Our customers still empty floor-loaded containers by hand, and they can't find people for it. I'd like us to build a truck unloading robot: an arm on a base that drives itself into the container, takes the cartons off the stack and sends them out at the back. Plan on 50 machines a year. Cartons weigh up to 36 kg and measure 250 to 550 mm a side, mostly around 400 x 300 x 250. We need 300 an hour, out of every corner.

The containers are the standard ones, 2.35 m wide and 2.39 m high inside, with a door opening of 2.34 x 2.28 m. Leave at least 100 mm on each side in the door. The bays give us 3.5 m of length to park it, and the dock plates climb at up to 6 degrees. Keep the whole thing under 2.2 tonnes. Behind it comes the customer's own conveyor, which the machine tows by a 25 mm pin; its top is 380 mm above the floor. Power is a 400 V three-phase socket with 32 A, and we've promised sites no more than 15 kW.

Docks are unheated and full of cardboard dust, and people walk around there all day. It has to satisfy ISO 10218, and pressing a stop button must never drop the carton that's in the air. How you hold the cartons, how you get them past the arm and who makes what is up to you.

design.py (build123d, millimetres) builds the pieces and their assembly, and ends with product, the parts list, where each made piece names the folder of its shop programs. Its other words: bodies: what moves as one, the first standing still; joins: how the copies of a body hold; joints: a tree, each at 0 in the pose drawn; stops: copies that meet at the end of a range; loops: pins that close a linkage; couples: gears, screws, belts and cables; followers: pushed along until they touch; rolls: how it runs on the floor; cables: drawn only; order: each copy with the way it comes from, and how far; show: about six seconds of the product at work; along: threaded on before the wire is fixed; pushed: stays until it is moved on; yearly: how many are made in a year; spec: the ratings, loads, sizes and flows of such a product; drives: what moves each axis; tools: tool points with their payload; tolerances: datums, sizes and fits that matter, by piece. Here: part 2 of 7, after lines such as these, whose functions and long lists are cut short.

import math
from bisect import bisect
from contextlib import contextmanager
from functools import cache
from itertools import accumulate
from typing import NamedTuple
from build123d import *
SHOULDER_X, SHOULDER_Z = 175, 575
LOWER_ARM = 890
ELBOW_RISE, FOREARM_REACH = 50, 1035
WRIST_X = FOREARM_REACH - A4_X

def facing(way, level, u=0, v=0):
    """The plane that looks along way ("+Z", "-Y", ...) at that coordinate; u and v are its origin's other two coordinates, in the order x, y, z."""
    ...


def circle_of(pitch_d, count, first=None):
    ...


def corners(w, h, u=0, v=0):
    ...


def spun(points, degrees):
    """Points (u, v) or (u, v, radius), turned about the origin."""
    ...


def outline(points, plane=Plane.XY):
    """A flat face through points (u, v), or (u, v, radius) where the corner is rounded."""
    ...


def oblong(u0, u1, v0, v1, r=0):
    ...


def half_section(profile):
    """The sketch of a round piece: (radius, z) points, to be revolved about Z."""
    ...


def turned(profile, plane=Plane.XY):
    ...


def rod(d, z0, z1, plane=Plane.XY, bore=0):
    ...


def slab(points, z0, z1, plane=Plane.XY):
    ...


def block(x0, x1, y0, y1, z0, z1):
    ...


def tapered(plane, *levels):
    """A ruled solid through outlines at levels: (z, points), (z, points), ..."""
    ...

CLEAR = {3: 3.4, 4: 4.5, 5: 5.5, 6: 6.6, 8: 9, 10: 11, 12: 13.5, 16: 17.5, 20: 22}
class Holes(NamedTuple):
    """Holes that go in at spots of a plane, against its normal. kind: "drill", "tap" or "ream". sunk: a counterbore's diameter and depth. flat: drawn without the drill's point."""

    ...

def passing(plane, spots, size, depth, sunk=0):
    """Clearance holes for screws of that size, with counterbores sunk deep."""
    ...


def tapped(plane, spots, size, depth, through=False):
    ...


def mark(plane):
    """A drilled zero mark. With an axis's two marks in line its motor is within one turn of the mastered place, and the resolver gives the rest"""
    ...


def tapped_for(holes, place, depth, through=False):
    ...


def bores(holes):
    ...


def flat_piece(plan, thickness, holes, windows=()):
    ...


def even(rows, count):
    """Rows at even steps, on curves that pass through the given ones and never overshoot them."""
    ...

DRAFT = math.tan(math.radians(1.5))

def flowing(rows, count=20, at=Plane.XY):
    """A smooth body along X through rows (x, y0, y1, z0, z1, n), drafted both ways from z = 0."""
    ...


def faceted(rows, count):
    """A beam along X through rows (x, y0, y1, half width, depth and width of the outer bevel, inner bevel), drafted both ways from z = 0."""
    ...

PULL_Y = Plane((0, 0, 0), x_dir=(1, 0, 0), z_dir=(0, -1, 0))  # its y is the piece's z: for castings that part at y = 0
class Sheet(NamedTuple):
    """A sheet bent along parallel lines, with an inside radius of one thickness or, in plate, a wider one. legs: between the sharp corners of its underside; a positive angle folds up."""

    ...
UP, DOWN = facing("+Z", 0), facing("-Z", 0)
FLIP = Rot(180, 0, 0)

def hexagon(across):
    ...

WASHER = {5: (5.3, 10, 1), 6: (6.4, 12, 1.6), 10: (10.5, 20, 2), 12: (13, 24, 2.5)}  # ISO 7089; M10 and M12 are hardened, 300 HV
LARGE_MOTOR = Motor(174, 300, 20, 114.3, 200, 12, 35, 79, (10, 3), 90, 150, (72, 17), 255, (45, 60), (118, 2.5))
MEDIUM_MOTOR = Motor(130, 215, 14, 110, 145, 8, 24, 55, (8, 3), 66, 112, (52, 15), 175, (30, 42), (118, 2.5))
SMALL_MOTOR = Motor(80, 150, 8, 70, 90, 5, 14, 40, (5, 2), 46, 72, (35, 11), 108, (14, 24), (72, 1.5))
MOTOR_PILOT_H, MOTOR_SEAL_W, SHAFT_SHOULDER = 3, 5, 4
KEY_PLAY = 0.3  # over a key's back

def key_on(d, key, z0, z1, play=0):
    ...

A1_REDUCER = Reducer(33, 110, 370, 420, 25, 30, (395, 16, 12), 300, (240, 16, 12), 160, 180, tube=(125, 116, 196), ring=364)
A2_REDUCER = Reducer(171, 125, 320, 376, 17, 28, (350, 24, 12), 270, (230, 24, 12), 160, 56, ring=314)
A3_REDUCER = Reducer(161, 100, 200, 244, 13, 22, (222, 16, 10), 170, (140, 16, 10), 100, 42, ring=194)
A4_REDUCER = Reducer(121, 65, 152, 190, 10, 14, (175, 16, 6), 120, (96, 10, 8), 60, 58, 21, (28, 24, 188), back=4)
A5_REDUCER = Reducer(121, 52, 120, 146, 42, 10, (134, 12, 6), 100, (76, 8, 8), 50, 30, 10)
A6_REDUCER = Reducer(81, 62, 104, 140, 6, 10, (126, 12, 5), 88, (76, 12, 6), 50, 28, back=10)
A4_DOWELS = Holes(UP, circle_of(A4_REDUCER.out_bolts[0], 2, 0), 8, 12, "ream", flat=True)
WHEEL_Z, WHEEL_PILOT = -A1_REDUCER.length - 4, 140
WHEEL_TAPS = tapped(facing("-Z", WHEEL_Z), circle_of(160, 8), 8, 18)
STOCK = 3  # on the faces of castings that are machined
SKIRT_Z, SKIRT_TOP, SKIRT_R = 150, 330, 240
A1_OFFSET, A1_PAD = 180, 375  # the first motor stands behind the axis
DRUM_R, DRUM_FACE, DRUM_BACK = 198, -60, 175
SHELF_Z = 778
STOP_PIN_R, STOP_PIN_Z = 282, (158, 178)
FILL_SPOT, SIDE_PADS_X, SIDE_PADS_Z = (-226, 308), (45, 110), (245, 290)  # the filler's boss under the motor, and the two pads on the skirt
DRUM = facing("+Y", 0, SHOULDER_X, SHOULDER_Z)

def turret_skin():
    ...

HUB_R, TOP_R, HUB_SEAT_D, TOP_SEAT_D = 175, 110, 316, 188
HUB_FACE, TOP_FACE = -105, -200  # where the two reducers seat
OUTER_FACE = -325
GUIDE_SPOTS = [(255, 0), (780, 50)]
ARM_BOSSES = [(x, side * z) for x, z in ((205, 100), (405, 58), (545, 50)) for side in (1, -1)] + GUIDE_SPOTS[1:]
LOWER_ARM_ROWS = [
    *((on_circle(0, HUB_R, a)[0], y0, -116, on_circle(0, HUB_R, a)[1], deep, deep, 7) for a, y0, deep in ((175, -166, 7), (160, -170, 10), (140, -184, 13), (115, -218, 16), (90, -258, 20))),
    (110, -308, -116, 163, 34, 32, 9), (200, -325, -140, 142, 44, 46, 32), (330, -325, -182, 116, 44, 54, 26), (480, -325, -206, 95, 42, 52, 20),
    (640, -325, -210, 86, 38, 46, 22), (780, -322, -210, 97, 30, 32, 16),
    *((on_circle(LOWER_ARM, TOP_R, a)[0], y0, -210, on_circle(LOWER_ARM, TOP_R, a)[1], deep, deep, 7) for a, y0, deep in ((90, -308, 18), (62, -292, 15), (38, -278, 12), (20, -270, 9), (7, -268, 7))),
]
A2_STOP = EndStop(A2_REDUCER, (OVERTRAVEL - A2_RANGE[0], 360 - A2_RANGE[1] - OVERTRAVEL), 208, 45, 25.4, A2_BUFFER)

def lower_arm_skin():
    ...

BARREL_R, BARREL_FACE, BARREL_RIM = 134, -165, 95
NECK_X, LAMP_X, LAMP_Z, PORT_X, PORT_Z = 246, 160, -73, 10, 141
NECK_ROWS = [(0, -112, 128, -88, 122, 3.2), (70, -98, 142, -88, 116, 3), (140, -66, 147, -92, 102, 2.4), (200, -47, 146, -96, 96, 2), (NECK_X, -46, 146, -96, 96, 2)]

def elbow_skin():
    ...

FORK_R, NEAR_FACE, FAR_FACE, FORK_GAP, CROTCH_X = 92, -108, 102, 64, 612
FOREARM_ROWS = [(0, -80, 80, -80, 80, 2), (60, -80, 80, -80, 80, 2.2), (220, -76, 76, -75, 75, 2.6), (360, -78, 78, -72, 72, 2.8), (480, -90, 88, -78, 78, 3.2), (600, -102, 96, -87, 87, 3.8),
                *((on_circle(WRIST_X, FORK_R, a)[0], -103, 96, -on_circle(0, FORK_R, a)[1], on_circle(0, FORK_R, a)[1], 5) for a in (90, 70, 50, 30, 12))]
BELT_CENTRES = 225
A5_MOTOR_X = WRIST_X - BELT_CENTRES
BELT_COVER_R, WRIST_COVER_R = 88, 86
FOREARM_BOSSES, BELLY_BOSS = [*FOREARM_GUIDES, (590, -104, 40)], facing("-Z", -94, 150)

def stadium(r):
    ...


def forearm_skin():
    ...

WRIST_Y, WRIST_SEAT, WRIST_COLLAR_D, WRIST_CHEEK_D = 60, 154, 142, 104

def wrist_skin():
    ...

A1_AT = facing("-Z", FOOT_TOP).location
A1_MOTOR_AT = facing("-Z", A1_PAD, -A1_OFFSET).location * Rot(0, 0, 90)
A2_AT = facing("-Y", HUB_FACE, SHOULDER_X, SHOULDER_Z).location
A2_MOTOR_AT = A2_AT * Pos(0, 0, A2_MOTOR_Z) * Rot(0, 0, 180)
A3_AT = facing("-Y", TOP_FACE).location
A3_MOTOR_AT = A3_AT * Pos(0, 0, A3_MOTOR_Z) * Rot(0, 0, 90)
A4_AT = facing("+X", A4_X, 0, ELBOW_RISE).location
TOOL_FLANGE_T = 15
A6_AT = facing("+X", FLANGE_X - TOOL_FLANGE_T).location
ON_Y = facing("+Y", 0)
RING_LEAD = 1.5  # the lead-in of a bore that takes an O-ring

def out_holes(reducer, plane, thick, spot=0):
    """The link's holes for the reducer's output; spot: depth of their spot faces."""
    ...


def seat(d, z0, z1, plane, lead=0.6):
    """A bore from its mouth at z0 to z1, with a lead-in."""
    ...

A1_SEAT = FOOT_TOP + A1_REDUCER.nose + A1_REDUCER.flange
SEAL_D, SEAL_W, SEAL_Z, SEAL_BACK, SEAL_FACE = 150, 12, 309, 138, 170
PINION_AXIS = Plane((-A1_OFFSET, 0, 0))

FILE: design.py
PAD_SIDE, PAD_NEAR = 95, -93
NOTCH_W, NOTCH_H = 19.05, 16  # in the skirt's rim, for the drain tube
TURRET_HOLES = {
    "A1": tapped_for(A1_REDUCER.case_holes, A1_AT, 24),
    "A1 motor": tapped_for(LARGE_MOTOR.holes, A1_MOTOR_AT, 24),
    "A2": tapped_for(A2_REDUCER.case_holes, A2_AT, 26),
    "A2 motor": tapped_for(LARGE_MOTOR.holes, A2_MOTOR_AT, 25, True),
    "bracket": tapped(facing("+Y", PAD_SIDE, -A1_OFFSET, 352), [(-45, 0), (0, 0), (45, 0)], 8, 18),
    "shelf": tapped(facing("+Z", SHELF_Z, SHOULDER_X, 40), corners(60, 100), 8, 14),
    "A1 oil": tapped(facing("+Z", SKIRT_TOP - 2), [(110, -115), (-58, -148), (-58, 148), (25, -158)], 10, 25, True),
    "A1 level": tapped(facing("+Y", SKIRT_R - 1, 0, 275), [(0, 0)], 10, 22, True),
    "A1 fill": tapped(facing("-Y", PAD_NEAR + 2, *FILL_SPOT), [(0, 0)], 10, 20),
    "A1 fill way": Holes(facing("-Y", PAD_NEAR + 2, *FILL_SPOT), [(0, 0)], 8, 80, through=True),
    "hose bracket": tapped(facing("-Y", PAD_NEAR, -A1_OFFSET, 352), [(0, 0), (45, 0)], 8, 18),
    "A2 oil": tapped(facing("+Y", DRUM_BACK - 2, SHOULDER_X, SHOULDER_Z), circle_of(284, 4, 0), 10, 24, True),
    "A1 mark": mark(facing("+X", STOP_PIN_R, 0, sum(STOP_PIN_Z) / 2)),
    "A2 mark": mark(facing("+X", SHOULDER_X + DRUM_R - 1.5, -50, SHOULDER_Z)),
}


def turret_rooms():
    """As cast, with 3 mm of stock in the seats."""
    gear = turned([(0, SKIRT_Z - 1), (214, SKIRT_Z - 1), (214, A1_SEAT - 3), (182, A1_SEAT - 3), (182, A1_SEAT + 18), (189, A1_SEAT + 18), (189, 238), (218, 246, 6), (218, 300, 20), (120, 308), (SEAL_BACK / 2, 308), (SEAL_BACK / 2, SKIRT_TOP + 6), (0, SKIRT_TOP + 6)])
    pinion = turned([(0, 252), (47, 252, 6), (47, 285), (54, 305), (54, A1_PAD + 6), (0, A1_PAD + 6)], PINION_AXIS)
    column = slab([(96, 300), (166, 300), (230, 380, 8), (SHOULDER_X, 372, 60), (96, 388, 8)], -110, 32, PULL_Y)  # its roof follows the drum, for an even wall
    drum = turned([(0, DRUM_FACE - 1), (157, DRUM_FACE - 1), (157, DRUM_FACE + 20), (164, DRUM_FACE + 20), (164, -22), (181, -8, 8), (178, 150, 22), (54, 150), (54, DRUM_BACK + 1), (0, DRUM_BACK + 1)], DRUM)
    return [gear.fuse(pinion, column).clean(), drum]


def make_turret():
    with BuildPart() as turret:
        add(turret_skin())
        add([block(-300, -80, -100, 100, A1_PAD, A1_PAD + 10), block(100, 250, -40, 120, SHELF_Z, SHELF_Z + 10), block(-NOTCH_W / 2, NOTCH_W / 2, 200, SKIRT_R, SKIRT_Z, SKIRT_Z + NOTCH_H)], mode=Mode.SUBTRACT)
        add(turret_rooms(), mode=Mode.SUBTRACT)
        add([rod(424, A1_SEAT - 4, A1_SEAT), seat(A1_REDUCER.body_d, A1_SEAT, A1_SEAT + 19, UP, RING_LEAD), rod(SEAL_FACE, SEAL_Z - 2, SEAL_Z),
             seat(SEAL_D, SEAL_Z, SEAL_Z + SEAL_W, UP), seat(LARGE_MOTOR.pilot, A1_PAD, A1_PAD - 6, PINION_AXIS),
             seat(A2_REDUCER.body_d, DRUM_FACE, DRUM_FACE + 21, DRUM, RING_LEAD), seat(LARGE_MOTOR.pilot, DRUM_BACK, DRUM_BACK - 6, DRUM)], mode=Mode.SUBTRACT)
        add(bores(TURRET_HOLES), mode=Mode.SUBTRACT)
    return turret.part


def make_turret_seal():
    """As moulded: tight in the turret, with its lip under the size of the reducer's tube."""
    outer, lip = SEAL_D / 2 + 0.15, A1_REDUCER.tube[0] / 2 - 0.6
    return turned([(lip + 3, 0), (outer, 0), (outer, SEAL_W), (lip + 3, SEAL_W), (lip, 5), (lip, 3)])


# the spur stage of A1
MODULE, PINION_TEETH, WHEEL_TEETH, BACKLASH = 3, 24, 96, 0.12
WHEEL_W, PINION_W, PINION_HUB, PINION_END = 30, 34, 60, 118
# the screw in the shaft's end draws the pinion against the shaft's shoulder, by a plate that lies in a well 2 mm short of that end
PINION_L, PINION_WELL, WELL_D = PINION_END - SHAFT_SHOULDER, PINION_END - LARGE_MOTOR.shaft_l - 2, 45
END_PLATE_D, END_PLATE_T = 44, 10
WHEEL_HOLES = {"screws": passing(facing("+Z", WHEEL_W), WHEEL_TAPS.spots, 8, WHEEL_W)}


def gear_outline(teeth):
    pitch = MODULE * teeth / 2
    base, root, tip = pitch * math.cos(math.radians(20)), pitch - 1.25 * MODULE, pitch + MODULE
    involute = lambda r: math.sqrt(max(r, base) ** 2 / base**2 - 1) - math.acos(base / max(r, base))
    half = lambda r: (math.pi * MODULE / 2 - BACKLASH) / 2 / pitch + involute(pitch) - involute(r)
    point = lambda r, a: Vector(r * math.cos(a), r * math.sin(a))
    radii, edges = [max(root, base) + (tip - max(root, base)) * k / 4 for k in range(5)], []
    for k in range(teeth):
        a, b = 2 * math.pi * k / teeth, 2 * math.pi * (k + 1) / teeth
        edges += [Edge.make_spline([point(r, a + side * half(r)) for r in radii]) for side in (-1, 1)]
        edges += [Edge.make_three_point_arc(point(tip, a - half(tip)), point(tip, a), point(tip, a + half(tip))), Edge.make_three_point_arc(point(root, a + half(root)), point(root, (a + b) / 2), point(root, b - half(root)))]
        if root < base:
            edges += [Edge.make_line(point(root, a + side * half(root)), point(base, a + side * half(root))) for side in (-1, 1)]
    return Face(Wire(edges))


def make_a1_wheel():
    with BuildPart() as wheel:
        extrude(gear_outline(WHEEL_TEETH), WHEEL_W, dir=(0, 0, 1))
        add(seat(WHEEL_PILOT, 0, WHEEL_W, UP), mode=Mode.SUBTRACT)
        add(bores(WHEEL_HOLES), mode=Mode.SUBTRACT)
    return wheel.part


def make_a1_pinion():
    with BuildPart() as pinion:
        extrude(gear_outline(PINION_TEETH), PINION_W, dir=(0, 0, 1))
        add(rod(PINION_HUB, PINION_W, PINION_L))
        add([seat(LARGE_MOTOR.shaft_d, PINION_L, 0, UP), key_on(LARGE_MOTOR.shaft_d, LARGE_MOTOR.key, 0, PINION_L, KEY_PLAY)], mode=Mode.SUBTRACT)
        add(rod(WELL_D, 0, PINION_WELL), mode=Mode.SUBTRACT)
    return pinion.part


def make_pinion_end_plate():
    with BuildPart() as plate:
        with BuildSketch():
            Circle(END_PLATE_D / 2)
            Circle(CLEAR[LARGE_MOTOR.screw] / 2, mode=Mode.SUBTRACT)
        extrude(amount=END_PLATE_T)
    return plate.part


# the bracket on which the hose is clamped to the turret, where its sleeve begins
HOSE_BRACKET, SLEEVE_OUT, SLEEVE_Z, SLEEVE_DIP = Sheet(6.35, (116, 158), (90,), 10), 147, 390, 20  # the hose dips under the lower arm's way
SLEEVE_SEAT = Pos(HOSE_BRACKET.x(1, SLEEVE_OUT), SLEEVE_Z) * FLIP * Rot(0, 0, 90 + SLEEVE_DIP)
HOSE_BRACKET_AT = facing("-Y", PAD_NEAR, -A1_OFFSET - 15).location


def hose_bracket_flat():
    return outline([(0, 337, 8), (HOSE_BRACKET.x(1, 80), 337, 12), (HOSE_BRACKET.x(1, 115), 323, 12), (HOSE_BRACKET.width, 323, 8), (HOSE_BRACKET.width, SLEEVE_Z, 8), (0, SLEEVE_Z, 8)])


def hose_bracket_holes():
    return {"turret": passing(HOSE_BRACKET.top(0), [(15 + u, 352) for u, _ in TURRET_HOLES["hose bracket"].spots], 8, HOSE_BRACKET.t),
            "clip": tapped(HOSE_BRACKET.top(1), [tuple((SLEEVE_SEAT * at).position)[:2] for at in clip_screw(HOSE_D).places()], 6, HOSE_BRACKET.t, True)}


def make_hose_bracket():
    return bent_piece(HOSE_BRACKET, hose_bracket_flat(), hose_bracket_holes())


# the shelf over the motors, its bracket and the camera post
SHELF_T = 7.94
BRACKET = Sheet(6.35, (SHELF_Z - 334, 50), (90,), 10)
BRACKET_AT = Plane((0, PAD_SIDE, 334), x_dir=(0, 0, 1), z_dir=(0, 1, 0)).location
BRACKET_HOLES = {"turret": passing(BRACKET.top(0), [(18, u - A1_OFFSET) for u, _ in TURRET_HOLES["bracket"].spots], 8, BRACKET.t),
                 "shelf": tapped(BRACKET.top(1), [(BRACKET.x(1, 32), y) for y in (-395, -270, -145)], 6, BRACKET.t, True)}


def bracket_flat():
    top = BRACKET.start(0) - 12
    return outline([(0, -325, 12), (0, -115, 8), (BRACKET.width, -115, 6), (BRACKET.width, -420, 6), (top, -420), (240, -395), (240, -418, 3), (196, -418, 3), (196, -392), (72, -370, 120)]).cut(outline([(255, -370, 8), (255, -330, 8), (385, -325, 8), (385, -398, 8)])).face()


def make_turret_bracket():
    with BuildPart() as bracket:
        add(BRACKET.folded(bracket_flat()))
        add(bores(BRACKET_HOLES), mode=Mode.SUBTRACT)
    return bracket.part


POST_X, POST_Y, POST_L, PROFILE = 95, 410, 330, 40
ANGLE_LEG, ANGLE_T, ANGLE_HOLE = 40, 4, 24
MAST_Y, MAST_BOLTS, MAST_LEADS_X, SHELF_GROMMET_D = 290, [(x, side * 24) for x in (-300, -160, -20) for side in (1, -1)], -238, 25  # the mast stands clear of the elbow's cover
SHELF_TOP = facing("+Z", SHELF_T)
SHELF_HOLES = {"drum": passing(SHELF_TOP, corners(60, 100, SHOULDER_X, 40), 8, SHELF_T), "bracket": passing(SHELF_TOP, [(y, PAD_SIDE + 32) for _, y in BRACKET_HOLES["shelf"].spots], 6, SHELF_T),
               "post": passing(SHELF_TOP, [(POST_X, POST_Y)], 8, SHELF_T), "box": passing(SHELF_TOP, [(-48, -10), (-48, 120)], 6, SHELF_T),
               "mast": passing(SHELF_TOP, [(x, MAST_Y + y) for x, y in MAST_BOLTS], 8, SHELF_T), "leads": Holes(SHELF_TOP, [(MAST_LEADS_X, MAST_Y)], SHELF_GROMMET_D, SHELF_T, through=True),
               "angle": tapped(SHELF_TOP, [(POST_X, POST_Y - PROFILE / 2 - ANGLE_HOLE)], 6, SHELF_T, True)}
JUNCTION_TAPS, EARTH_GLAND = tapped(UP, SHELF_HOLES["box"].spots, 6, 12), (-80, 20)


SHELF_PLAN = [(-420, 95, 12), (-335, -35, 12), (225, -35, 12), (225, 150, 30), (150, 450, 12), (40, 450, 12), (40, MAST_Y + 50, 12), (-342, MAST_Y + 50, 20), (-342, 215, 30), (-420, 150, 12)]


def make_shelf():
    with BuildPart() as shelf:
        extrude(outline(SHELF_PLAN), SHELF_T)
        add(bores(SHELF_HOLES), mode=Mode.SUBTRACT)
    return shelf.part


def make_junction_box():
    sockets = [rod(54, -72, -60, Plane((-48, y, 0))) for y in (-2, 54)] + [rod(14, -72, -60, facing("+Z", 0, *EARTH_GLAND))]
    return slab(oblong(-88, -8, -30, 140, 6), -60, 0).fuse(*sockets).cut(*JUNCTION_TAPS.solids()).clean()


def profile_outline():
    """40 x 40 profile with four 8 mm slots."""
    h = PROFILE / 2
    side = [(h, -h + 1.5), (h, -4.1), (h - 4, -4.1), (h - 4, -9), (h - 7, -9), (h - 12, -4.5), (h - 12, 4.5), (h - 7, 9), (h - 4, 9), (h - 4, 4.1), (h, 4.1), (h, h - 1.5)]
    return [(i * x - j * y, j * x + i * y) for i, j in ((1, 0), (0, 1), (-1, 0), (0, -1)) for x, y in side]


PROFILE_BORE, PROFILE_TAP = 6.8, 20


def profile(length, tap=False):
    with BuildPart() as bar:
        extrude(outline(profile_outline()), length)
        Cylinder(PROFILE_BORE / 2, 2 * length, mode=Mode.SUBTRACT)
        if tap:
            Cylinder(4, 2 * PROFILE_TAP, mode=Mode.SUBTRACT)
    return bar.part


def make_camera_post():
    return profile(POST_L, True)


def make_slot_nut():
    """Its top lies under the slot's lips, on z = 0."""
    return slab([(-7, 0), (7, 0), (7, -3), (3.8, -6.5), (-3.8, -6.5), (-7, -3)], -10, 10, facing("+X", 0)).cut(rod(6, -7, 1))


ANGLE_HOLES = {"shelf": passing(facing("+Z", ANGLE_T), [(0, -ANGLE_HOLE)], 6, ANGLE_T), "post": passing(facing("-Y", -ANGLE_T), [(0, ANGLE_HOLE)], 6, ANGLE_T)}


def make_post_angle():
    """Its corner lies at the origin, and its foot toward -y."""
    body = slab([(0, 0), (0, ANGLE_LEG), (-ANGLE_T, ANGLE_LEG), (-ANGLE_LEG, ANGLE_T), (-ANGLE_LEG, 0)], -14, 14, facing("+X", 0))
    return body.cut(block(-11, 11, -ANGLE_LEG, -ANGLE_T, ANGLE_T, ANGLE_LEG), *bores(ANGLE_HOLES))


CAMERA_EARS = passing(facing("+Z", 4), [(-56, 0), (56, 0)], 6, 4)
CAMERA_Z, CAMERA_BACK, CAMERA_PLATE_T = 195, 35, 4.76  # the camera stands behind the post, and looks past it along the arm
CAMERA_PLATE_PLAN = [(-68, -CAMERA_BACK - 12, 6), (68, -CAMERA_BACK - 12, 6), (68, -18, 6), (44, 14, 6), (-44, 14, 6), (-68, -18, 6)]
CAMERA_PLATE_HOLES = {"post": passing(facing("+Z", CAMERA_PLATE_T), [(-32, 0), (32, 0)], 6, CAMERA_PLATE_T), "camera": tapped_for(CAMERA_EARS, Pos(0, -CAMERA_BACK, CAMERA_PLATE_T), CAMERA_PLATE_T, True)}


def make_camera_plate():
    return flat_piece(CAMERA_PLATE_PLAN, CAMERA_PLATE_T, CAMERA_PLATE_HOLES)


def make_camera():
    body = slab(oblong(-46, 46, -15, 15, 12), 0, 28).fuse(slab(oblong(-64, 64, -10, 10, 6), 0, 4))
    return body.cut(*CAMERA_EARS.solids(), *(rod(11, 13, 16, facing("+Y", 0, x, 15)) for x in (-28, 0, 28))).clean()


# ---------------------------------------------------------------- sensor mast: it rises along x from its foot, and its y is the turret's x
MAST_H, MAST_HALF, MAST_BEVEL = 700, 45, 18
MAST_WALL, MAST_FLOOR, MAST_ROOF = 7, 14, 8
MAST_EDGES = [(0, -335, 52), (42, -333, 42), (76, -328, -4), (122, -320, -54), (205, -312, -104), (294, -306, -138), (400, -302, -160), (520, -300, -172), (MAST_H + 2, -298, -178)]  # height, back, front
MAST_ROWS = [(h, back, front, MAST_HALF, MAST_BEVEL, MAST_BEVEL, MAST_BEVEL) for h, back, front in MAST_EDGES]
MAST_Z = SHELF_Z + SHELF_T
MAST_AT = Plane((0, MAST_Y, MAST_Z), x_dir=(0, 0, 1), z_dir=(0, 1, 0)).location
MAST_MOUTH, MAST_MOUTHS_Y = 50, (MAST_LEADS_X, -90)  # two in the floor, and one in the roof over the first
MAST_PAD, MAST_PAD_FACE = oblong(368, 510, -264, -194, 12), 50  # the camera arm's seat
MAST_PAD_BOLTS = corners(36, 100, -229, 1225)  # in the turret's x and z
MAST_HOLES = {"foot": tapped(facing("-X", 0), MAST_BOLTS, 8, MAST_FLOOR, True),
              "clamps": passing(facing("+Z", MAST_HALF), [(110, -280), (110, -130), (640, MAST_LEADS_X)], 8, 2 * MAST_HALF),  # they hold the casting on the mill
              "arm": tapped(facing("+Z", MAST_PAD_FACE), [(z - MAST_Z, x) for x, z in MAST_PAD_BOLTS], 8, MAST_PAD_FACE - MAST_HALF + MAST_WALL + 1, True)}


@cache
def mast_skin(stock=0):
    (x0, y0, r), _, (x1, y1, _), _ = MAST_PAD
    pad = tapered(UP, (MAST_HALF - 3, oblong(x0 - 1, x1 + 1, y0 - 1, y1 + 1, r + 1)), (MAST_PAD_FACE + stock, MAST_PAD))
    gable = slab([(MAST_H, 0), (MAST_H - 60 * DRAFT, 60), (MAST_H + 5, 60), (MAST_H + 5, -60), (MAST_H - 60 * DRAFT, -60)], 0, 400, PULL_Y)  # the roof's draft
    return faceted(MAST_ROWS, 36).fuse(pad).cut(gable).clean()


@cache
def mast_room():
    rows = even(MAST_ROWS, 36)
    slopes = [(b[2] - a[2]) / (b[0] - a[0]) for a, b in zip(rows[:1] + rows, rows[1:] + rows[-1:])]
    inside = [(h, back + MAST_WALL, front - MAST_WALL * math.hypot(1, slope), half - MAST_WALL, *(bevel - 3 for bevel in bevels)) for (h, back, front, half, *bevels), slope in zip(rows, slopes)]
    mouths = [rod(MAST_MOUTH, -1, MAST_FLOOR + 1, facing("+X", 0, y)) for y in MAST_MOUTHS_Y] + [rod(MAST_MOUTH, MAST_H - MAST_ROOF - 1, MAST_H + 1, facing("+X", 0, MAST_LEADS_X))]
    return (faceted(inside, 36) & block(MAST_FLOOR, MAST_H - MAST_ROOF, -400, 100, -MAST_HALF, MAST_HALF)).fuse(*mouths).clean()


def make_sensor_mast():
    with BuildPart() as mast:
        add(mast_skin())
        add(mast_room(), mode=Mode.SUBTRACT)
        add(bores(MAST_HOLES), mode=Mode.SUBTRACT)
    return mast.part


# The curved arm carries the remote operator's colour camera at its top and the depth camera head on an ear beside it; a finger at its root carries the sensor for the distance to the carton wall.
# Sizes in the turret's x and z. Each of the three looks along its own +x, and is screwed on from behind.
CAMERA_ARM_T = 15.88
CAMERA_ARM_FACE = facing("+Z", CAMERA_ARM_T)
CAMERA_ARM_PLAN = [(-262, 1158, 8), (-112, 1158, 6), (-112, 1196, 6), (-196, 1196, 10), (-196, 1246, 10), (-118, 1252, 110), (-46, 1356, 8), (-14, 1346, 8), (4, 1276, 10), (40, 1276, 10), (58, 1336, 10),
                   (-18, 1372, 10), (-18, 1420, 8), (-68, 1420, 8), (-122, 1298, 70), (-262, 1292, 8)]
MAST_UNITS = {"Overview camera": (Pos(-32, 1390, CAMERA_ARM_T), [(-8, -16), (-8, 16)]),
              "Camera head": (Pos(42, 1302, CAMERA_ARM_T) * Rot(0, 0, -12), [(-18, -16), (-18, 16)]),
              "Distance sensor": (Pos(-124, 1177, CAMERA_ARM_T), [(-17, 0), (1, 0)])}
UNIT_PLUGS = {"Overview camera": facing("-X", -64, -6, 26), "Camera head": facing("-Z", -16, 16, -16), "Distance sensor": facing("-Y", -36, 8, 10)}  # where their leads leave
CAMERA_ARM_HOLES = {"mast": passing(CAMERA_ARM_FACE, MAST_PAD_BOLTS, 8, CAMERA_ARM_T), **{name: passing(Plane(at), spots, 6, CAMERA_ARM_T) for name, (at, spots) in MAST_UNITS.items()}}


def make_camera_arm():
    return flat_piece(CAMERA_ARM_PLAN, CAMERA_ARM_T, CAMERA_ARM_HOLES)


def unit_taps(name):
    return tapped(DOWN, MAST_UNITS[name][1], 6, 12)


def make_overview_camera():
    plug = turned([(0, -38), (14, -38), (14, -14), (8, -10), (7, 0), (0, 0)], UNIT_PLUGS["Overview camera"])
    body = slab(oblong(-29, 29, -39, 39, 5), 0, 52).fuse(plug, rod(34, 28, 36, facing("+X", 0, 10, 26)))
    return body.cut(rod(26, 32, 37, facing("+X", 0, 10, 26)), *unit_taps("Overview camera").solids()).clean()


HEAD_W, HEAD_LENSES = 64, [facing("+X", 30, -10, z) for z in (14, 50)] + [facing("+X", 30, -26, 32)]


def make_camera_head():
    """Two lenses and a projector under a visor."""
    body = slab([(-36, -42, 6), (30, -42, 6), (30, 8, 3), (46, 20, 3), (46, 42, 4), (-36, 42, 6)], 0, HEAD_W).fuse(rod(14, -18, 0, UNIT_PLUGS["Camera head"]), *(rod(9, HEAD_W, HEAD_W + 2, Plane((x, -24, 0))) for x in (-20, 4)))
    return body.cut(*(at * make_camera_head_lens() for at in HEAD_LENSES), slab(oblong(-24, 24, -6, 30, 6), HEAD_W - 1.5, HEAD_W), *unit_taps("Camera head").solids()).clean()


def make_camera_head_lens():
    return rod(16, -3, 1)


def make_distance_sensor():
    body = slab(oblong(-26, 26, -24, 24, 4), 0, 36).fuse(rod(12, -14, 0, UNIT_PLUGS["Distance sensor"]), rod(10, 36, 38, Plane((12, 0, 0))))
    return body.cut(slab(oblong(-16, 16, 8, 28, 4), 25, 27, facing("+X", 0)), *unit_taps("Distance sensor").solids()).clean()


# ---------------------------------------------------------------- lower arm
HUB_FLOOR, TOP_FLOOR, ARM_WALL = -130, -222, 12
BOSS_FACE = facing("-Y", OUTER_FACE - 1)


def hub_holes(reducer, plane, thick):
    """The screws bear on the cast aluminium through hardened washers, each in its spot face"""
    return out_holes(reducer, plane, thick)._replace(sunk=(WASHER[reducer.out_bolts[2]][1] + 1, 2))


LOWER_ARM_HOLES = {
    "A2": hub_holes(A2_REDUCER, facing("-Y", HUB_FLOOR), HUB_FACE - HUB_FLOOR),
    "A3": hub_holes(A3_REDUCER, facing("-Y", TOP_FLOOR, LOWER_ARM), TOP_FACE - TOP_FLOOR),
    "bosses": tapped(BOSS_FACE, ARM_BOSSES, 10, 14),
    "guide": tapped(BOSS_FACE, GUIDE_SPOTS[:1], 10, 14),
    "earth": tapped(facing("-Y", HUB_FLOOR), [(80, 0)], 6, 10),
    "A2 clamps": passing(facing("+Y", HUB_FACE), circle_of(124, 4), 8, HUB_FACE - HUB_FLOOR),  # these and the next hold the casting on the mill, with the screws' heads in wells under the cutter's way
    "A3 clamps": passing(facing("+Y", TOP_FACE, LOWER_ARM), circle_of(76, 4), 8, TOP_FACE - TOP_FLOOR),
    "A2 mark": mark(facing("+X", A2_STOP.r + 14, -94)),
    "A3 mark": mark(facing("+X", LOWER_ARM + TOP_R - 0.8, -224)),
}
LOWER_ARM_HOLES |= {f"{axis} wells": LOWER_ARM_HOLES[f"{axis} clamps"]._replace(d=15, depth=11, through=False, point=math.tan(math.radians(31))) for axis in ("A2", "A3")}


def lower_arm_mouths():
    """The two open hubs and the conduit's mouth; they go on past the skin."""
    hub = turned([(0, HUB_FLOOR), (134, HUB_FLOOR, 6), (141, -370), (0, -370)], ON_Y)
    mouth = tapered(ON_Y, (-370, oblong(20, 182, -82, 82, 60)), (-200, oblong(20, 176, -76, 76, 56)))
    return hub, mouth, turned([(0, TOP_FLOOR), (84, TOP_FLOOR, 4), (88, -370), (0, -370)], facing("+Y", 0, LOWER_ARM))


@cache
def lower_arm_room():
    rows = [(x, y0 + ARM_WALL + 1, y1 - ARM_WALL - 1, w - ARM_WALL, deep - 3, wide - 3, inner) for x, y0, y1, w, deep, wide, inner in even(LOWER_ARM_ROWS, 44) if 90 < x < 850]
    pads = [rod(34, -340, OUTER_FACE + 26, facing("+Y", 0, x, z)) for x, z in ARM_BOSSES + GUIDE_SPOTS[:1]]
    return faceted(rows, 22).cut(*pads).fuse(*lower_arm_mouths()).clean()


def make_lower_arm():
    with BuildPart() as arm:
        add(lower_arm_skin())
        add(lower_arm_room(), mode=Mode.SUBTRACT)
        add([seat(A2_REDUCER.pilot, HUB_FACE, HUB_FACE - 5, ON_Y), seat(A3_REDUCER.pilot, TOP_FACE, TOP_FACE - 5, facing("+Y", 0, LOWER_ARM))], mode=Mode.SUBTRACT)
        add(bores(LOWER_ARM_HOLES), mode=Mode.SUBTRACT)
    return arm.part


HOSE_D, BARE_HOSE_D, CONDUIT_D, GUIDE_BORE, GUIDE_STUD = 78, 50, 48, 86, 12  # the hose with its sleeve, and without
STRAIGHT_GUIDE, OFFSET_GUIDE = (0, 76), (66, 64)  # the ring's middle, beside and above the stud


def hose_guide(middle):
    """Its stud points to -z, and the hose runs along x."""
    r, across = GUIDE_BORE / 2, facing("+X", 0, *middle)
    ring = turned([(r, -11), (r + 4, -16), (r + 12, -16), (r + 15, -12), (r + 15, 12), (r + 12, 16), (r + 4, 16), (r, 11)], across)
    catch = slab(oblong(r + 7, r + 28, -15, 15, 5), -14, 14, across)
    neck = slab([(-11, 12), (11, 6), (middle[0] + 11, middle[1]), (middle[0] - 22, middle[1] + 6)], -10, 10, facing("+X", 0)).cut(rod(GUIDE_BORE + 6, -11, 11, across))
    return ring.fuse(rod(26, 0, 24), rod(10, -GUIDE_STUD, 0), catch, neck).clean()


def make_hose_protector():
    return turned([(HOSE_D / 2, -68), (52, -68), (61, -58, 8), (61, 58, 8), (52, 68), (HOSE_D / 2, 68)])


# ---------------------------------------------------------------- elbow housing
A3_WALL, NECK_WALL = (-79, -62), 12
NECK = facing("+X", 0, 0, ELBOW_RISE)
COVER_END, COVER_LUG = 215, 9
A3_MOTOR_SEAT = oblong(-67, 67, -67, 67, 10)
ELBOW_HOLES = {
    "A3": tapped_for(A3_REDUCER.case_holes, A3_AT, 22),
    "A3 motor": tapped_for(MEDIUM_MOTOR.holes, A3_MOTOR_AT, A3_WALL[1] - A3_WALL[0], True),
    "clamps": tapped(facing("+Y", A3_WALL[1] + STOCK), circle_of(164, 4, 0), 10, A3_WALL[1] + STOCK - A3_WALL[0], True),  # they hold the casting on the mill, and are plugged for good
    **{name: tapped(facing(sign + "Z", side * (BARREL_R - 1), 0, -108), [(0, 0)], 10, 16, True) for name, sign, side in (("fill", "+", 1), ("drain", "-", -1))},
    "A4": tapped_for(A4_REDUCER.case_holes, A4_AT, 14),
    "cover": tapped(facing("+Y", BARREL_RIM), circle_of(250, 6, 0), 5, 12),
    "port": tapped(facing("+Z", PORT_Z, PORT_X), [(0, 0)], 32, 26, True),
    "lamp": tapped(facing("-Z", LAMP_Z, LAMP_X), [(0, 0)], 8, 16),
    "A3 mark": mark(facing("+Z", BARREL_R - 6.5, 0, BARREL_FACE + 10)),
    "A4 mark": mark(facing("+Z", NECK_ROWS[-1][2], NECK_X - 10)),
}


def elbow_rooms():
    """As cast, with 3 mm of stock on the seats."""
    barrel = turned([(0, BARREL_FACE - 1), (97, BARREL_FACE - 1), (97, BARREL_FACE + 16), (103, BARREL_FACE + 16), (103, -134), (118, -122, 6), (120, A3_WALL[0], 6), (52, A3_WALL[0]), (52, A3_WALL[1] + 3),
                     (92, A3_WALL[1] + 3), (94, A3_WALL[1] - 2), (122, A3_WALL[1] - 6, 6), (122, 62), (117, 74), (117, BARREL_RIM + 1), (0, BARREL_RIM + 1)], ON_Y)
    rows = [(x, z0 + NECK_WALL, z1 - NECK_WALL, y0 + NECK_WALL, y1 - NECK_WALL, n) for x, z0, z1, y0, y1, n in NECK_ROWS[:-1]]
    kept = [rod(2 * BARREL_R, -130, A3_WALL[1] - 1, ON_Y), rod(2 * BARREL_R - 2, 64, 100, ON_Y), rod(34, LAMP_Z, LAMP_Z + 32, Plane((LAMP_X, 0, 0)))]
    mouth = turned([(0, 190), (80, 190), (82, 200), (82, 216), (79, 224), (79, 232), (73, 232), (73, NECK_X + 1), (0, NECK_X + 1)], NECK)
    return barrel.fuse(flowing(rows, 9, PULL_Y).cut(*kept), mouth).clean()

def make_elbow_housing():
    with BuildPart() as housing:
        add(elbow_skin())
        add(elbow_rooms(), mode=Mode.SUBTRACT)
        add([seat(A3_REDUCER.body_d, BARREL_FACE, BARREL_FACE + 17, ON_Y, RING_LEAD), slab(A3_MOTOR_SEAT, A3_WALL[1], A3_WALL[1] + 4, ON_Y), seat(MEDIUM_MOTOR.pilot, A3_WALL[1], A3_WALL[0] - 1, ON_Y),
             seat(A4_REDUCER.body_d, NECK_X, 231, NECK)], mode=Mode.SUBTRACT)
        add(bores(ELBOW_HOLES), mode=Mode.SUBTRACT)
    return housing.part


COVER_H, COVER_WALL, COVER_R = COVER_END - BARREL_RIM, 4, BARREL_R - 1
COVER_HOLES = {"screws": passing(facing("+Z", COVER_LUG), ELBOW_HOLES["cover"].spots, 5, COVER_LUG, 2)}
LOUVRE_W, LOUVRE_Z, LOUVRES_X = 6.35, (60, 92), (-32, -16, 0, 16, 32)


def elbow_cover_shapes(stock=0):
    """A drafted cup, with a channel down its side to each screw, and its hollow."""
    outer = [(COVER_R + 0.05 * stock, -stock), (COVER_R - 4, 70, 40), (COVER_R - 15, COVER_H - 12, 12), (COVER_R - 25, COVER_H, 12)]
    inner = [(r - COVER_WALL - 0.2, z - COVER_WALL * (k == 3) - 1.5 * (k == 2), *(c - COVER_WALL for c in corner)) for k, (r, z, *corner) in enumerate(outer)]
    section = lambda w: oblong(125 - w, 170, -w, w, w - 0.5)
    channels = lambda w, z0: [Rot(0, 0, math.degrees(math.atan2(v, u))) * tapered(UP, *((z, section(w + 0.02 * z)) for z in (z0, COVER_H + 1))) for u, v in COVER_HOLES["screws"].spots]
    return turned([(0, -stock), *outer, (0, COVER_H)]).cut(*channels(6, COVER_LUG)), turned([(0, -stock), *inner, (0, COVER_H - COVER_WALL)]).cut(*channels(6 + COVER_WALL, -stock - 1))


def make_elbow_cover():
    cup, hollow = elbow_cover_shapes()
    with BuildPart() as cover:
        add(cup)
        add(hollow, mode=Mode.SUBTRACT)
        with BuildSketch(Plane.XZ.offset(-COVER_R)):
            with Locations([(x, sum(LOUVRE_Z) / 2) for x in LOUVRES_X]):
                SlotCenterToCenter(LOUVRE_Z[1] - LOUVRE_Z[0], LOUVRE_W, rotation=90)
        extrude(amount=26, mode=Mode.SUBTRACT)
        add(bores(COVER_HOLES), mode=Mode.SUBTRACT)
    return cover.part


GLAND_RISE, GLAND_REACH = 35, 52


def make_conduit_gland():
    socket = facing("-Y", 0, 0, GLAND_RISE)
    body = rod(32, -24, 0).fuse(slab(hexagon(44), 0, 6), rod(40, 6, GLAND_RISE), turned([(0, -26), (24, -26, 10), (26, 20), (29, 22), (29, GLAND_REACH), (0, GLAND_REACH)], socket))
    return body.cut(rod(26, -12, GLAND_RISE), rod(40, -18, GLAND_REACH, socket)).clean()


# two light bars hang side by side on an angle under the elbow's neck; places in the elbow's x and z
BAR_W, BAR_L, BAR_T, BAR_LENS, BAR_TILT, BAR_BACK, BAR_GLAND = 46, 124, 20, 12, 37, -40, 8
BARS_AT = [facing("-Y", BAR_BACK, x, z).location * Rot(0, 0, -BAR_TILT) for x, z in ((110, -143), (176, -155))]
BAR_TAPS = tapped(DOWN, [(0, -32), (0, 32)], 5, 10)
LAMP_BRACKET, LAMP_BRACKET_HALF = Sheet(2.66, (18 - BAR_BACK, 122), (90,)), 18
LAMP_BRACKET_AT = Plane((LAMP_X, LAMP_BRACKET_HALF, LAMP_Z), x_dir=(0, -1, 0), z_dir=(0, 0, -1)).location


def on_lamp_bracket(x, z, r=0):
    return LAMP_BRACKET.x(1, LAMP_Z - z), LAMP_X - x, r


LAMP_BRACKET_HOLES = {"elbow": passing(LAMP_BRACKET.top(0), [(LAMP_BRACKET_HALF, 0)], 8, LAMP_BRACKET.t),
                      "bars": passing(LAMP_BRACKET.top(1), [on_lamp_bracket(p.X, p.Z)[:2] for p in ((bar * at).position for bar in BARS_AT for at in BAR_TAPS.places())], 5, LAMP_BRACKET.t)}


def lamp_bracket_flat():
    half, neck = LAMP_BRACKET_HALF, LAMP_Z - 18
    leaf = [(LAMP_X + half, neck, 4), (212, -130, 8), (158, LAMP_Z - LAMP_BRACKET.legs[1], 8), (72, -178, 8), (LAMP_X - half, neck, 4)]
    return outline([(0, half, 8), (0, -half, 8), *(on_lamp_bracket(*p) for p in leaf)])


def make_lamp_bracket():
    return bent_piece(LAMP_BRACKET, lamp_bracket_flat(), LAMP_BRACKET_HOLES)


def make_elbow_lens():
    """It stands proud, and shines to the side and ahead. The housing's rim holds its dovetailed foot."""
    return tapered(UP, *((z, oblong(inset - BAR_W / 2, BAR_W / 2 - inset, inset + 4 - BAR_L / 2, BAR_L / 2 - 4 - inset, 4)) for z, inset in ((BAR_T - 4, 1.5), (BAR_T, 3), (BAR_T + BAR_LENS, 7))))


def make_elbow_lamp():
    glands = rod(12, -BAR_L / 2 - BAR_GLAND, BAR_L / 2 + BAR_GLAND, facing("+Y", 0, 0, BAR_T / 2))
    return slab(oblong(-BAR_W / 2, BAR_W / 2, -BAR_L / 2, BAR_L / 2, 5), 0, BAR_T).fuse(glands).cut(make_elbow_lens(), *BAR_TAPS.solids()).clean()


# ---------------------------------------------------------------- forearm
ROOT_WALL, FOREARM_WALL = 26, 8
ROOT_BORE = A4_REDUCER.pilot + 6  # as cast: the forearm can't stand in the mill, so two pins place it and not the reducer's pilot
WRIST_AXIS, MOTOR_AXIS = facing("+Y", 0, WRIST_X), facing("+Y", 0, A5_MOTOR_X)
BEARING_D, BEARING_BORE, BEARING_W, BEARING_Y = 95, 60, 18, -70  # 6012
BEARING_SEAT = BEARING_D + 0.02  # G7, right through: the reducer places the wrist, and this outer ring slides
MOTOR_PLATE_D, MOTOR_PLATE_T, MOTOR_WINDOW = 138, 6, 108
BELT_COVER_SPOTS = [(x + u, v) for x, way in ((0, 1), (-BELT_CENTRES, -1)) for u, v in circle_of(163, 6, 30) if way * u > -1] + [(-BELT_CENTRES / 2, v) for v in (81.5, -81.5)]
FOREARM_HOLES = {
    "A4": out_holes(A4_REDUCER, facing("-X", 0), 19),
    "A4 pins": A4_DOWELS._replace(plane=facing("-X", 0)),
    "A5": tapped(facing("+Y", FAR_FACE, WRIST_X), A5_REDUCER.case_holes.spots, 6, 14),
    "motor plate": tapped(facing("+Y", FAR_FACE, A5_MOTOR_X), circle_of(124, 6, 0), 5, 12),
    "belt cover": tapped(facing("+Y", FAR_FACE, WRIST_X), BELT_COVER_SPOTS, 4, 10),
    "wrist cover": tapped(facing("-Y", NEAR_FACE, WRIST_X), circle_of(158, 10), 5, 12),
    "A4 mark": mark(facing("+Z", FOREARM_ROWS[0][4], 12)),
    "A5 mark": mark(facing("+X", WRIST_X + FORK_R + 1.3, -76)),
    "belly": tapped(BELLY_BOSS, [(0, 0)], 8, 12),
    **{f"boss {n}": tapped(facing("-Y", y, x, z), [(0, 0)], 10, 14) for n, (x, y, z) in enumerate(FOREARM_BOSSES, 1)},
}


def belt_pocket(end=FAR_FACE + 1):
    return slab(oblong(CROTCH_X, WRIST_X - 78, -64, 64, 14), FORK_GAP + 12, end, ON_Y)


def fork_gap():
    return slab(oblong(CROTCH_X, WRIST_X + 130, -FORK_GAP, FORK_GAP, 14), -125, 125)


@cache
def forearm_room():
    """As cast, with 3 mm of stock in the seats; it goes on past the skin at its mouths."""
    w = FOREARM_WALL
    rows = [(ROOT_WALL, -70, 70, -70, 70, 2), *((x, y0 + w, y1 - w, z0 + w, z1 - w, n) for x, y0, y1, z0, z1, n in FOREARM_ROWS[1:5]), (CROTCH_X - w - 1, -94, 82, -79, 79, 3.8)]
    pads = [rod(32, y, y + 28, facing("+Y", 0, x, z)) for x, y, z in FOREARM_BOSSES] + [slab(stadium(BELT_COVER_R + 8), 80, 120, ON_Y)]
    near = turned([(0, NEAR_FACE - 1), (70, NEAR_FACE - 1), (70, BEARING_Y - BEARING_W - 3), (44, BEARING_Y - BEARING_W - 3), (44, -60), (0, -60)], WRIST_AXIS)
    channel = [slab(oblong(590, WRIST_X - 56, -15, 15, 4), -95, -73, ON_Y), slab(oblong(WRIST_X - 80, WRIST_X - 57, -14, 14, 4), -100, -80, ON_Y)]
    return flowing(rows, 18).cut(*pads).fuse(rod(ROOT_BORE, -1, 40, facing("+X", 0)), fork_gap(), belt_pocket(), near, *channel, rod(114, 60, FAR_FACE + 1, WRIST_AXIS), rod(MOTOR_WINDOW, 40, FAR_FACE + 1, MOTOR_AXIS)).clean()


def make_forearm():
    with BuildPart() as forearm:
        add(forearm_skin())
        add(forearm_room(), mode=Mode.SUBTRACT)
        add([seat(A5_REDUCER.body_d, FAR_FACE, FORK_GAP - 1, WRIST_AXIS), seat(BEARING_SEAT, BEARING_Y - BEARING_W - 3, 1 - FORK_GAP, WRIST_AXIS)], mode=Mode.SUBTRACT)
        add(bores(FOREARM_HOLES), mode=Mode.SUBTRACT)
    return forearm.part


MOTOR_PLATE_HOLES = {"motor": tapped(facing("+Z", MOTOR_PLATE_T), SMALL_MOTOR.holes.spots, 5, MOTOR_PLATE_T, True),
                     "forearm": Holes(facing("+Z", MOTOR_PLATE_T), FOREARM_HOLES["motor plate"].spots, 6.6, MOTOR_PLATE_T, through=True)}  # wide, to tension the belt
MOTOR_PLATE = [(SMALL_MOTOR.pilot / 2 + 0.5, 0), (MOTOR_PLATE_D / 2, 0), (MOTOR_PLATE_D / 2, MOTOR_PLATE_T - 0.5), (MOTOR_PLATE_D / 2 - 0.5, MOTOR_PLATE_T), (SMALL_MOTOR.pilot / 2, MOTOR_PLATE_T), (SMALL_MOTOR.pilot / 2, 0.5)]


def make_motor_plate():
    with BuildPart() as plate:
        revolve(half_section(MOTOR_PLATE), Axis.Z)
        add(bores(MOTOR_PLATE_HOLES), mode=Mode.SUBTRACT)
    return plate.part


BELT_COVER_H, BELT_ROOM_R, BELT_COVER_EDGE, BELT_COVER_BEVEL = 46, 75, 5, 2
BELT_COVER_HOLES = {"screws": passing(facing("+Z", BELT_COVER_H), BELT_COVER_SPOTS, 4, BELT_COVER_H, 24)}


def make_belt_cover():
    with BuildPart() as cover:
        with BuildSketch(), Locations((-BELT_CENTRES / 2, 0)):
            SlotCenterToCenter(BELT_CENTRES, 2 * BELT_COVER_R)
        extrude(amount=BELT_COVER_H)
        chamfer(cover.faces().sort_by(Axis.Z)[-1].edges(), BELT_COVER_BEVEL)
        with BuildSketch(), Locations((-BELT_CENTRES / 2, 0)):
            SlotCenterToCenter(BELT_CENTRES, 2 * BELT_ROOM_R)
        extrude(amount=BELT_COVER_H - BELT_COVER_EDGE, mode=Mode.SUBTRACT)
        add(bores(BELT_COVER_HOLES), mode=Mode.SUBTRACT)
    return cover.part


WRIST_COVER = [(0, 13), (64, 13), (68, 0), (WRIST_COVER_R, 0), (WRIST_COVER_R, 4), (WRIST_COVER_R - 1, 5), (73, 5), (67, 16), (63, 18), (0, 18)]
WRIST_COVER_HOLES = {"screws": passing(facing("+Z", 5), FOREARM_HOLES["wrist cover"].spots, 5, 5)}


def make_wrist_cover():
    with BuildPart() as cover:
        revolve(half_section(WRIST_COVER), Axis.Z)
        add(bores(WRIST_COVER_HOLES), mode=Mode.SUBTRACT)
    return cover.part


def make_wrist_bearing(ring):
    middle = (BEARING_D + BEARING_BORE) / 4
    groove = Solid.make_torus(middle, 5.05, Plane((0, 0, BEARING_W / 2)))
    if ring == "outer":
        return rod(BEARING_D, 0, BEARING_W, bore=2 * middle + 7).cut(groove)
    return rod(2 * middle - 7, 0, BEARING_W, bore=BEARING_BORE).fuse(Solid.make_torus(middle, 5, Plane((0, 0, BEARING_W / 2)))).clean()  # with its row of balls


# ---------------------------------------------------------------- wrist body, trunnion and tool flange
TRUNNION_L, TRUNNION_PILOT, CABLE_BORE, MOTOR_ROOM = 34, 36, 28, 44
TRUNNION = [(CABLE_BORE / 2, -4), (TRUNNION_PILOT / 2 - 0.6, -4), (TRUNNION_PILOT / 2 - 0.02, -3.4), (TRUNNION_PILOT / 2 - 0.02, 0), (BEARING_BORE / 2 - 1, 0), (BEARING_BORE / 2 + 0.005, 1), (BEARING_BORE / 2 + 0.005, 28), (34, 28), (34, TRUNNION_L),
            (CABLE_BORE / 2 + 1.5, TRUNNION_L), (CABLE_BORE / 2, TRUNNION_L - 1.5)]
TRUNNION_HOLES = {"screws": passing(facing("+Z", TRUNNION_L), circle_of(48, 6), 5, TRUNNION_L, 6)}
WRIST_HOLES = {
    "A5": out_holes(A5_REDUCER, facing("+Y", WRIST_Y), WRIST_Y - MOTOR_ROOM + 5, True),
    "trunnion": tapped(facing("-Y", -WRIST_Y), TRUNNION_HOLES["screws"].spots, 5, WRIST_Y - MOTOR_ROOM + 2, True),
    "A6": tapped_for(A6_REDUCER.case_holes, A6_AT, 12),
    "A5 mark": mark(facing("-Y", 0.8 - WRIST_Y, 108)),
    "A6 mark": mark(facing("+Z", WRIST_COLLAR_D / 2 - 0.4, WRIST_SEAT - 8)),
}


def wrist_room():
    """As cast, with 3 mm of stock in the seat."""
    pocket = flowing([(-57, -40, 40, -14, 14, 5), (-44, -44, 44, -39, 39, 6), (0, -45, 45, -59, 59, 6), (70, -45, 45, -57, 57, 5), (103, -47, 47, -50, 50, 3)], 14)
    return pocket.fuse(turned([(0, 96), (44, 96), (53.5, 104), (53.5, 140), (49, 140), (49, WRIST_SEAT + 1), (0, WRIST_SEAT + 1)], facing("+X", 0))).clean()


def make_wrist_body():
    with BuildPart() as wrist:
        add(wrist_skin())
        add(wrist_room(), mode=Mode.SUBTRACT)
        add([seat(A6_REDUCER.body_d, WRIST_SEAT, 139, facing("+X", 0)), seat(A5_REDUCER.pilot, WRIST_Y, WRIST_Y - 5, ON_Y), seat(TRUNNION_PILOT, -WRIST_Y, 5 - WRIST_Y, ON_Y), rod(CABLE_BORE, -WRIST_Y, -40, ON_Y)], mode=Mode.SUBTRACT)
        add(bores(WRIST_HOLES), mode=Mode.SUBTRACT)
    return wrist.part


def make_trunnion():
    with BuildPart() as trunnion:
        revolve(half_section(TRUNNION), Axis.Z)
        add(bores(TRUNNION_HOLES), mode=Mode.SUBTRACT)
    return trunnion.part


# ISO 9409-1-100-6-M8
TOOL_PILOT, TOOL_CIRCLE, TOOL_FLANGE_D = 63, 100, 125
TOOL_FLANGE = [(18, 5), (A6_REDUCER.pilot / 2, 5), (A6_REDUCER.pilot / 2, 0.5), (A6_REDUCER.pilot / 2 + 0.5, 0), (TOOL_FLANGE_D / 2 - 0.5, 0), (TOOL_FLANGE_D / 2, 0.5), (TOOL_FLANGE_D / 2, TOOL_FLANGE_T - 1), (TOOL_FLANGE_D / 2 - 1, TOOL_FLANGE_T),
               (TOOL_PILOT / 2 + 0.3, TOOL_FLANGE_T), (TOOL_PILOT / 2, TOOL_FLANGE_T - 0.3), (TOOL_PILOT / 2, TOOL_FLANGE_T - 6), (18, TOOL_FLANGE_T - 6)]
TOOL_FACE = facing("+Z", TOOL_FLANGE_T)
TOOL_FLANGE_HOLES = {"reducer": passing(TOOL_FACE, A6_REDUCER.out_holes.spots, 6, TOOL_FLANGE_T, 7), "tool": tapped(TOOL_FACE, circle_of(TOOL_CIRCLE, 6, 0), 8, TOOL_FLANGE_T, True),
                     "dowel": Holes(TOOL_FACE, [(0, TOOL_CIRCLE / 2)], 8, 9, "ream")}


TOOL_FLANGE_MARK = mark(facing("-Y", -TOOL_FLANGE_D / 2, 0, TOOL_FLANGE_T / 2))


def make_tool_flange():
    with BuildPart() as flange:
        revolve(half_section(TOOL_FLANGE), Axis.Z)
        add([*bores(TOOL_FLANGE_HOLES), *TOOL_FLANGE_MARK.solids()], mode=Mode.SUBTRACT)
    return flange.part


# ---------------------------------------------------------------- gripper: the flange's face is z = 0, and it hangs toward -z
CUP_D, CUP_H, CUP_NECK, CUP_THREAD = 60, 49, 15, 13.16
LIP_Z, ROW_PITCH, CUP_PITCH, GRIP_W = -245, 66, 62, 244
MANIFOLD_T, WEB_W, ZONE_L, ZONE_DEPTH, LID_T = 24, 20, 208, 14, 6.35
GASKET_FREE, GASKET_T, GASKET_HOLE = 2.4, 1.6, 11  # closed-cell foam, drawn unsqueezed; a washer in each hole stops the lid at two thirds of it
LID_TOP = MANIFOLD_T + GASKET_T + LID_T
MAIN_X, MAIN_ROWS, SWING_ROWS = 161, 4, 3
HINGE_X, HINGE_Z, CRANK = 80, -160, 50
MAIN_AT = Pos(MAIN_X, 0, LIP_Z + CUP_H)
SWING_AT = Pos(HINGE_X + HINGE_Z - LIP_Z - CUP_H, 0, -440) * Rot(0, -90, 0)
EDGE_Y, VALVE_Y, SENSOR_Y = 111, -75, 80
BARB_THREAD, VALVE_H, VALVE_BORE, VALVE_RING = 20.96, 52, 12, (18, 2.5)
VALVE_HOLES = passing(facing("+Z", VALVE_H), corners(26, 30)[::2], 5, VALVE_H, 18)  # the valves are flanged on their lids
# In each zone the cup under the sensor has no check valve, and a pocket of its own that only a fine groove joins to the zone.
# So the sensor reads under 20 mbar while that cup is open, and the zone's vacuum once it seals; an optical sensor finds the carton at the other edge
SENSING_WALL, RESTRICTOR_W, RESTRICTOR_DEPTH = (57, 67), 1.587, 1.8
CARTON_SENSOR_SPOT, CARTON_SENSOR_HOLE, SENSOR_NUT_T = (2 * ROW_PITCH, -CUP_PITCH), 8.5, 4
ADAPTER_T, CARRIER_T, SIDE_T, ARM_T, CRANK_T = 30, 25.4, 9.53, 19.05, 15
DOWEL_D, DOWEL_L, DOWEL_SET = 8, 20, 11  # the frame's dowels, and how deep they are pressed in
CHEST_Z, CHEST_T, CHEST_DEPTH, CHEST_LID = -15, 26, 19, 6.35


def make_cup():
    outside = [(9.2, -6), (9.2, -CUP_NECK), (27.6, -24.5), (27.6, -26.7), (16.4, -36.2), (CUP_D / 2, -CUP_H)]
    return turned([*outside, *((r - 3.2, z) for r, z in outside[::-1])])


def make_cup_fitting(seat_d=4):
    """The rush of air through an uncovered cup lifts a ball on to the seat in its bore, which leaves a bleed of 0.5 mm."""
    body = slab(hexagon(17), -6, 0).fuse(turned([(0, -CUP_NECK), (6, -CUP_NECK), (6, 0), (CUP_THREAD / 2, 0), (CUP_THREAD / 2, 8.7), (CUP_THREAD / 2 - 0.8, 9.5), (0, 9.5)]))
    return body.cut(turned([(0, -CUP_NECK), (3.5, -CUP_NECK), (3.5, 3), (seat_d / 2, 4.5), (seat_d / 2, 9.5), (0, 9.5)])).clean()


def make_sensing_cup_fitting():
    """It has an open bore and no ball."""
    return make_cup_fitting(6)


def zones(rows):
    return [ROW_PITCH * (k + 0.5) for k in range(rows)]


def webs(rows):
    return [7.5, *(ROW_PITCH * k for k in range(1, rows)), ROW_PITCH * rows - 7.5]


def lid_spots(rows):
    return [(x, y) for x in webs(rows) for y in (-EDGE_Y, 0, EDGE_Y)]


def side_face(way, level):
    return facing(way + "Y", float(way + "1") * GRIP_W / 2, 0, level)


def side_taps(level, stations=zones(MAIN_ROWS), size=6, depth=12):
    return {f"side {way}": tapped(side_face(way, level), [(x, 0) for x in stations], size, depth) for way in "+-"}


def side_dowels(level, stations):
    return {f"side dowels {way}": Holes(side_face(way, level), [(x, 0) for x in stations], DOWEL_D, DOWEL_SET + 2, "ream", flat=True) for way in "+-"}


MANIFOLD_DOWEL_X = (49, 215)
SWING_PORT = tapped(side_face("-", MANIFOLD_T / 2), [(36, 0)], 16.66, 15)


def carton_sensor_hole(thickness):
    return Holes(facing("+Z", thickness), [CARTON_SENSOR_SPOT], CARTON_SENSOR_HOLE, thickness, through=True)


def manifold_holes(rows):
    cups = [(x, CUP_PITCH * (j - 1.5)) for x in zones(rows) for j in range(4)]
    sides = side_taps(MANIFOLD_T / 2) | side_dowels(MANIFOLD_T / 2, MANIFOLD_DOWEL_X) | {"sensor": carton_sensor_hole(MANIFOLD_T)} if rows == MAIN_ROWS else {"side port": SWING_PORT}
    return {"cups": tapped(DOWN, cups, CUP_THREAD, MANIFOLD_T - ZONE_DEPTH, True), "lid": tapped(facing("+Z", MANIFOLD_T), lid_spots(rows), 6, 14), **sides}


def manifold_plan(rows):
    return oblong(0, ROW_PITCH * rows, -GRIP_W / 2, GRIP_W / 2, 4)


def sensed(rows):
    """The rows whose last cup is a sensing cup."""
    return zones(rows) if rows == MAIN_ROWS else zones(rows)[:1]


def zone_pockets(rows):
    """One pocket for each row of cups, and one for each sensing cup; on the swing plate a channel joins the rows."""
    spans = lambda x: [(-ZONE_L / 2, SENSING_WALL[0]), (SENSING_WALL[1], ZONE_L / 2)] if x in sensed(rows) else [(-ZONE_L / 2, ZONE_L / 2)]
    pockets = [oblong(a + WEB_W / 2, b - WEB_W / 2, *span, 10) for x, a, b in zip(zones(rows), webs(rows), webs(rows)[1:]) for span in spans(x)]
    return pockets + ([] if rows == MAIN_ROWS else [oblong(zones(rows)[0] - 10, zones(rows)[-1] + 10, -74, -50, 10)])


def restrictors(rows):
    """The ends of the grooves across the sensing pockets' walls."""
    return [((x, SENSING_WALL[0] - 2), (x, SENSING_WALL[1] + 2)) for x in sensed(rows)]


def manifold(rows):
    with BuildPart() as plate:
        extrude(outline(manifold_plan(rows)), MANIFOLD_T)
        for pocket in zone_pockets(rows):
            extrude(outline(pocket, Plane.XY.offset(MANIFOLD_T)), -ZONE_DEPTH, mode=Mode.SUBTRACT)
        for (x, y0), (_, y1) in restrictors(rows):
            extrude(outline(oblong(x - RESTRICTOR_W / 2, x + RESTRICTOR_W / 2, y0, y1), Plane.XY.offset(MANIFOLD_T)), -RESTRICTOR_DEPTH, mode=Mode.SUBTRACT)
        add(bores(manifold_holes(rows)), mode=Mode.SUBTRACT)
    return plate.part


def gasket(plan, pockets, spots):
    with BuildPart() as sheet:
        with BuildSketch():
            add(outline(plan))
            add([outline(pocket) for pocket in pockets], mode=Mode.SUBTRACT)
            with Locations(*spots):
                Circle(GASKET_HOLE / 2, mode=Mode.SUBTRACT)
        extrude(amount=GASKET_FREE)
    return sheet.part


LID_FACE = facing("+Z", LID_T)


def lid_holes(rows):
    return {"screws": passing(LID_FACE, lid_spots(rows), 6, LID_T), "sensors": tapped(LID_FACE, [(x, SENSOR_Y) for x in sensed(rows)], CUP_THREAD, LID_T, True)}


def valve_ports(spots, turn=0):
    return {"valves": Holes(LID_FACE, spots, VALVE_BORE, LID_T, through=True), "valve screws": tapped(LID_FACE, [(x + u, y + v) for x, y in spots for u, v in spun(VALVE_HOLES.spots, turn)], 5, LID_T, True)}


MAIN_LID_HOLES, SWING_LID_HOLES = lid_holes(MAIN_ROWS) | valve_ports([(x, VALVE_Y) for x in zones(MAIN_ROWS)]) | {"carton sensor": carton_sensor_hole(LID_T)}, lid_holes(SWING_ROWS)
MAIN_GASKET_SPOTS = [*lid_spots(MAIN_ROWS), CARTON_SENSOR_SPOT]


def make_main_manifold():
    return manifold(MAIN_ROWS)


def make_swing_manifold():
    return manifold(SWING_ROWS)


def make_main_gasket():
    return gasket(manifold_plan(MAIN_ROWS), zone_pockets(MAIN_ROWS), MAIN_GASKET_SPOTS)


def make_swing_gasket():
    return gasket(manifold_plan(SWING_ROWS), zone_pockets(SWING_ROWS), lid_spots(SWING_ROWS))


def make_main_lid():
    return flat_piece(manifold_plan(MAIN_ROWS), LID_T, MAIN_LID_HOLES)


def make_swing_lid():
    return flat_piece(manifold_plan(SWING_ROWS), LID_T, SWING_LID_HOLES)


# the vacuum chest feeds the zone valves
CHEST_POCKET = oblong(20, ROW_PITCH * MAIN_ROWS - 20, -100, 100, 12)
CHEST_SPOTS = [(x, y) for x in webs(MAIN_ROWS) for y in (-EDGE_Y, EDGE_Y)] + [(webs(MAIN_ROWS)[k], 0) for k in (0, -1)]
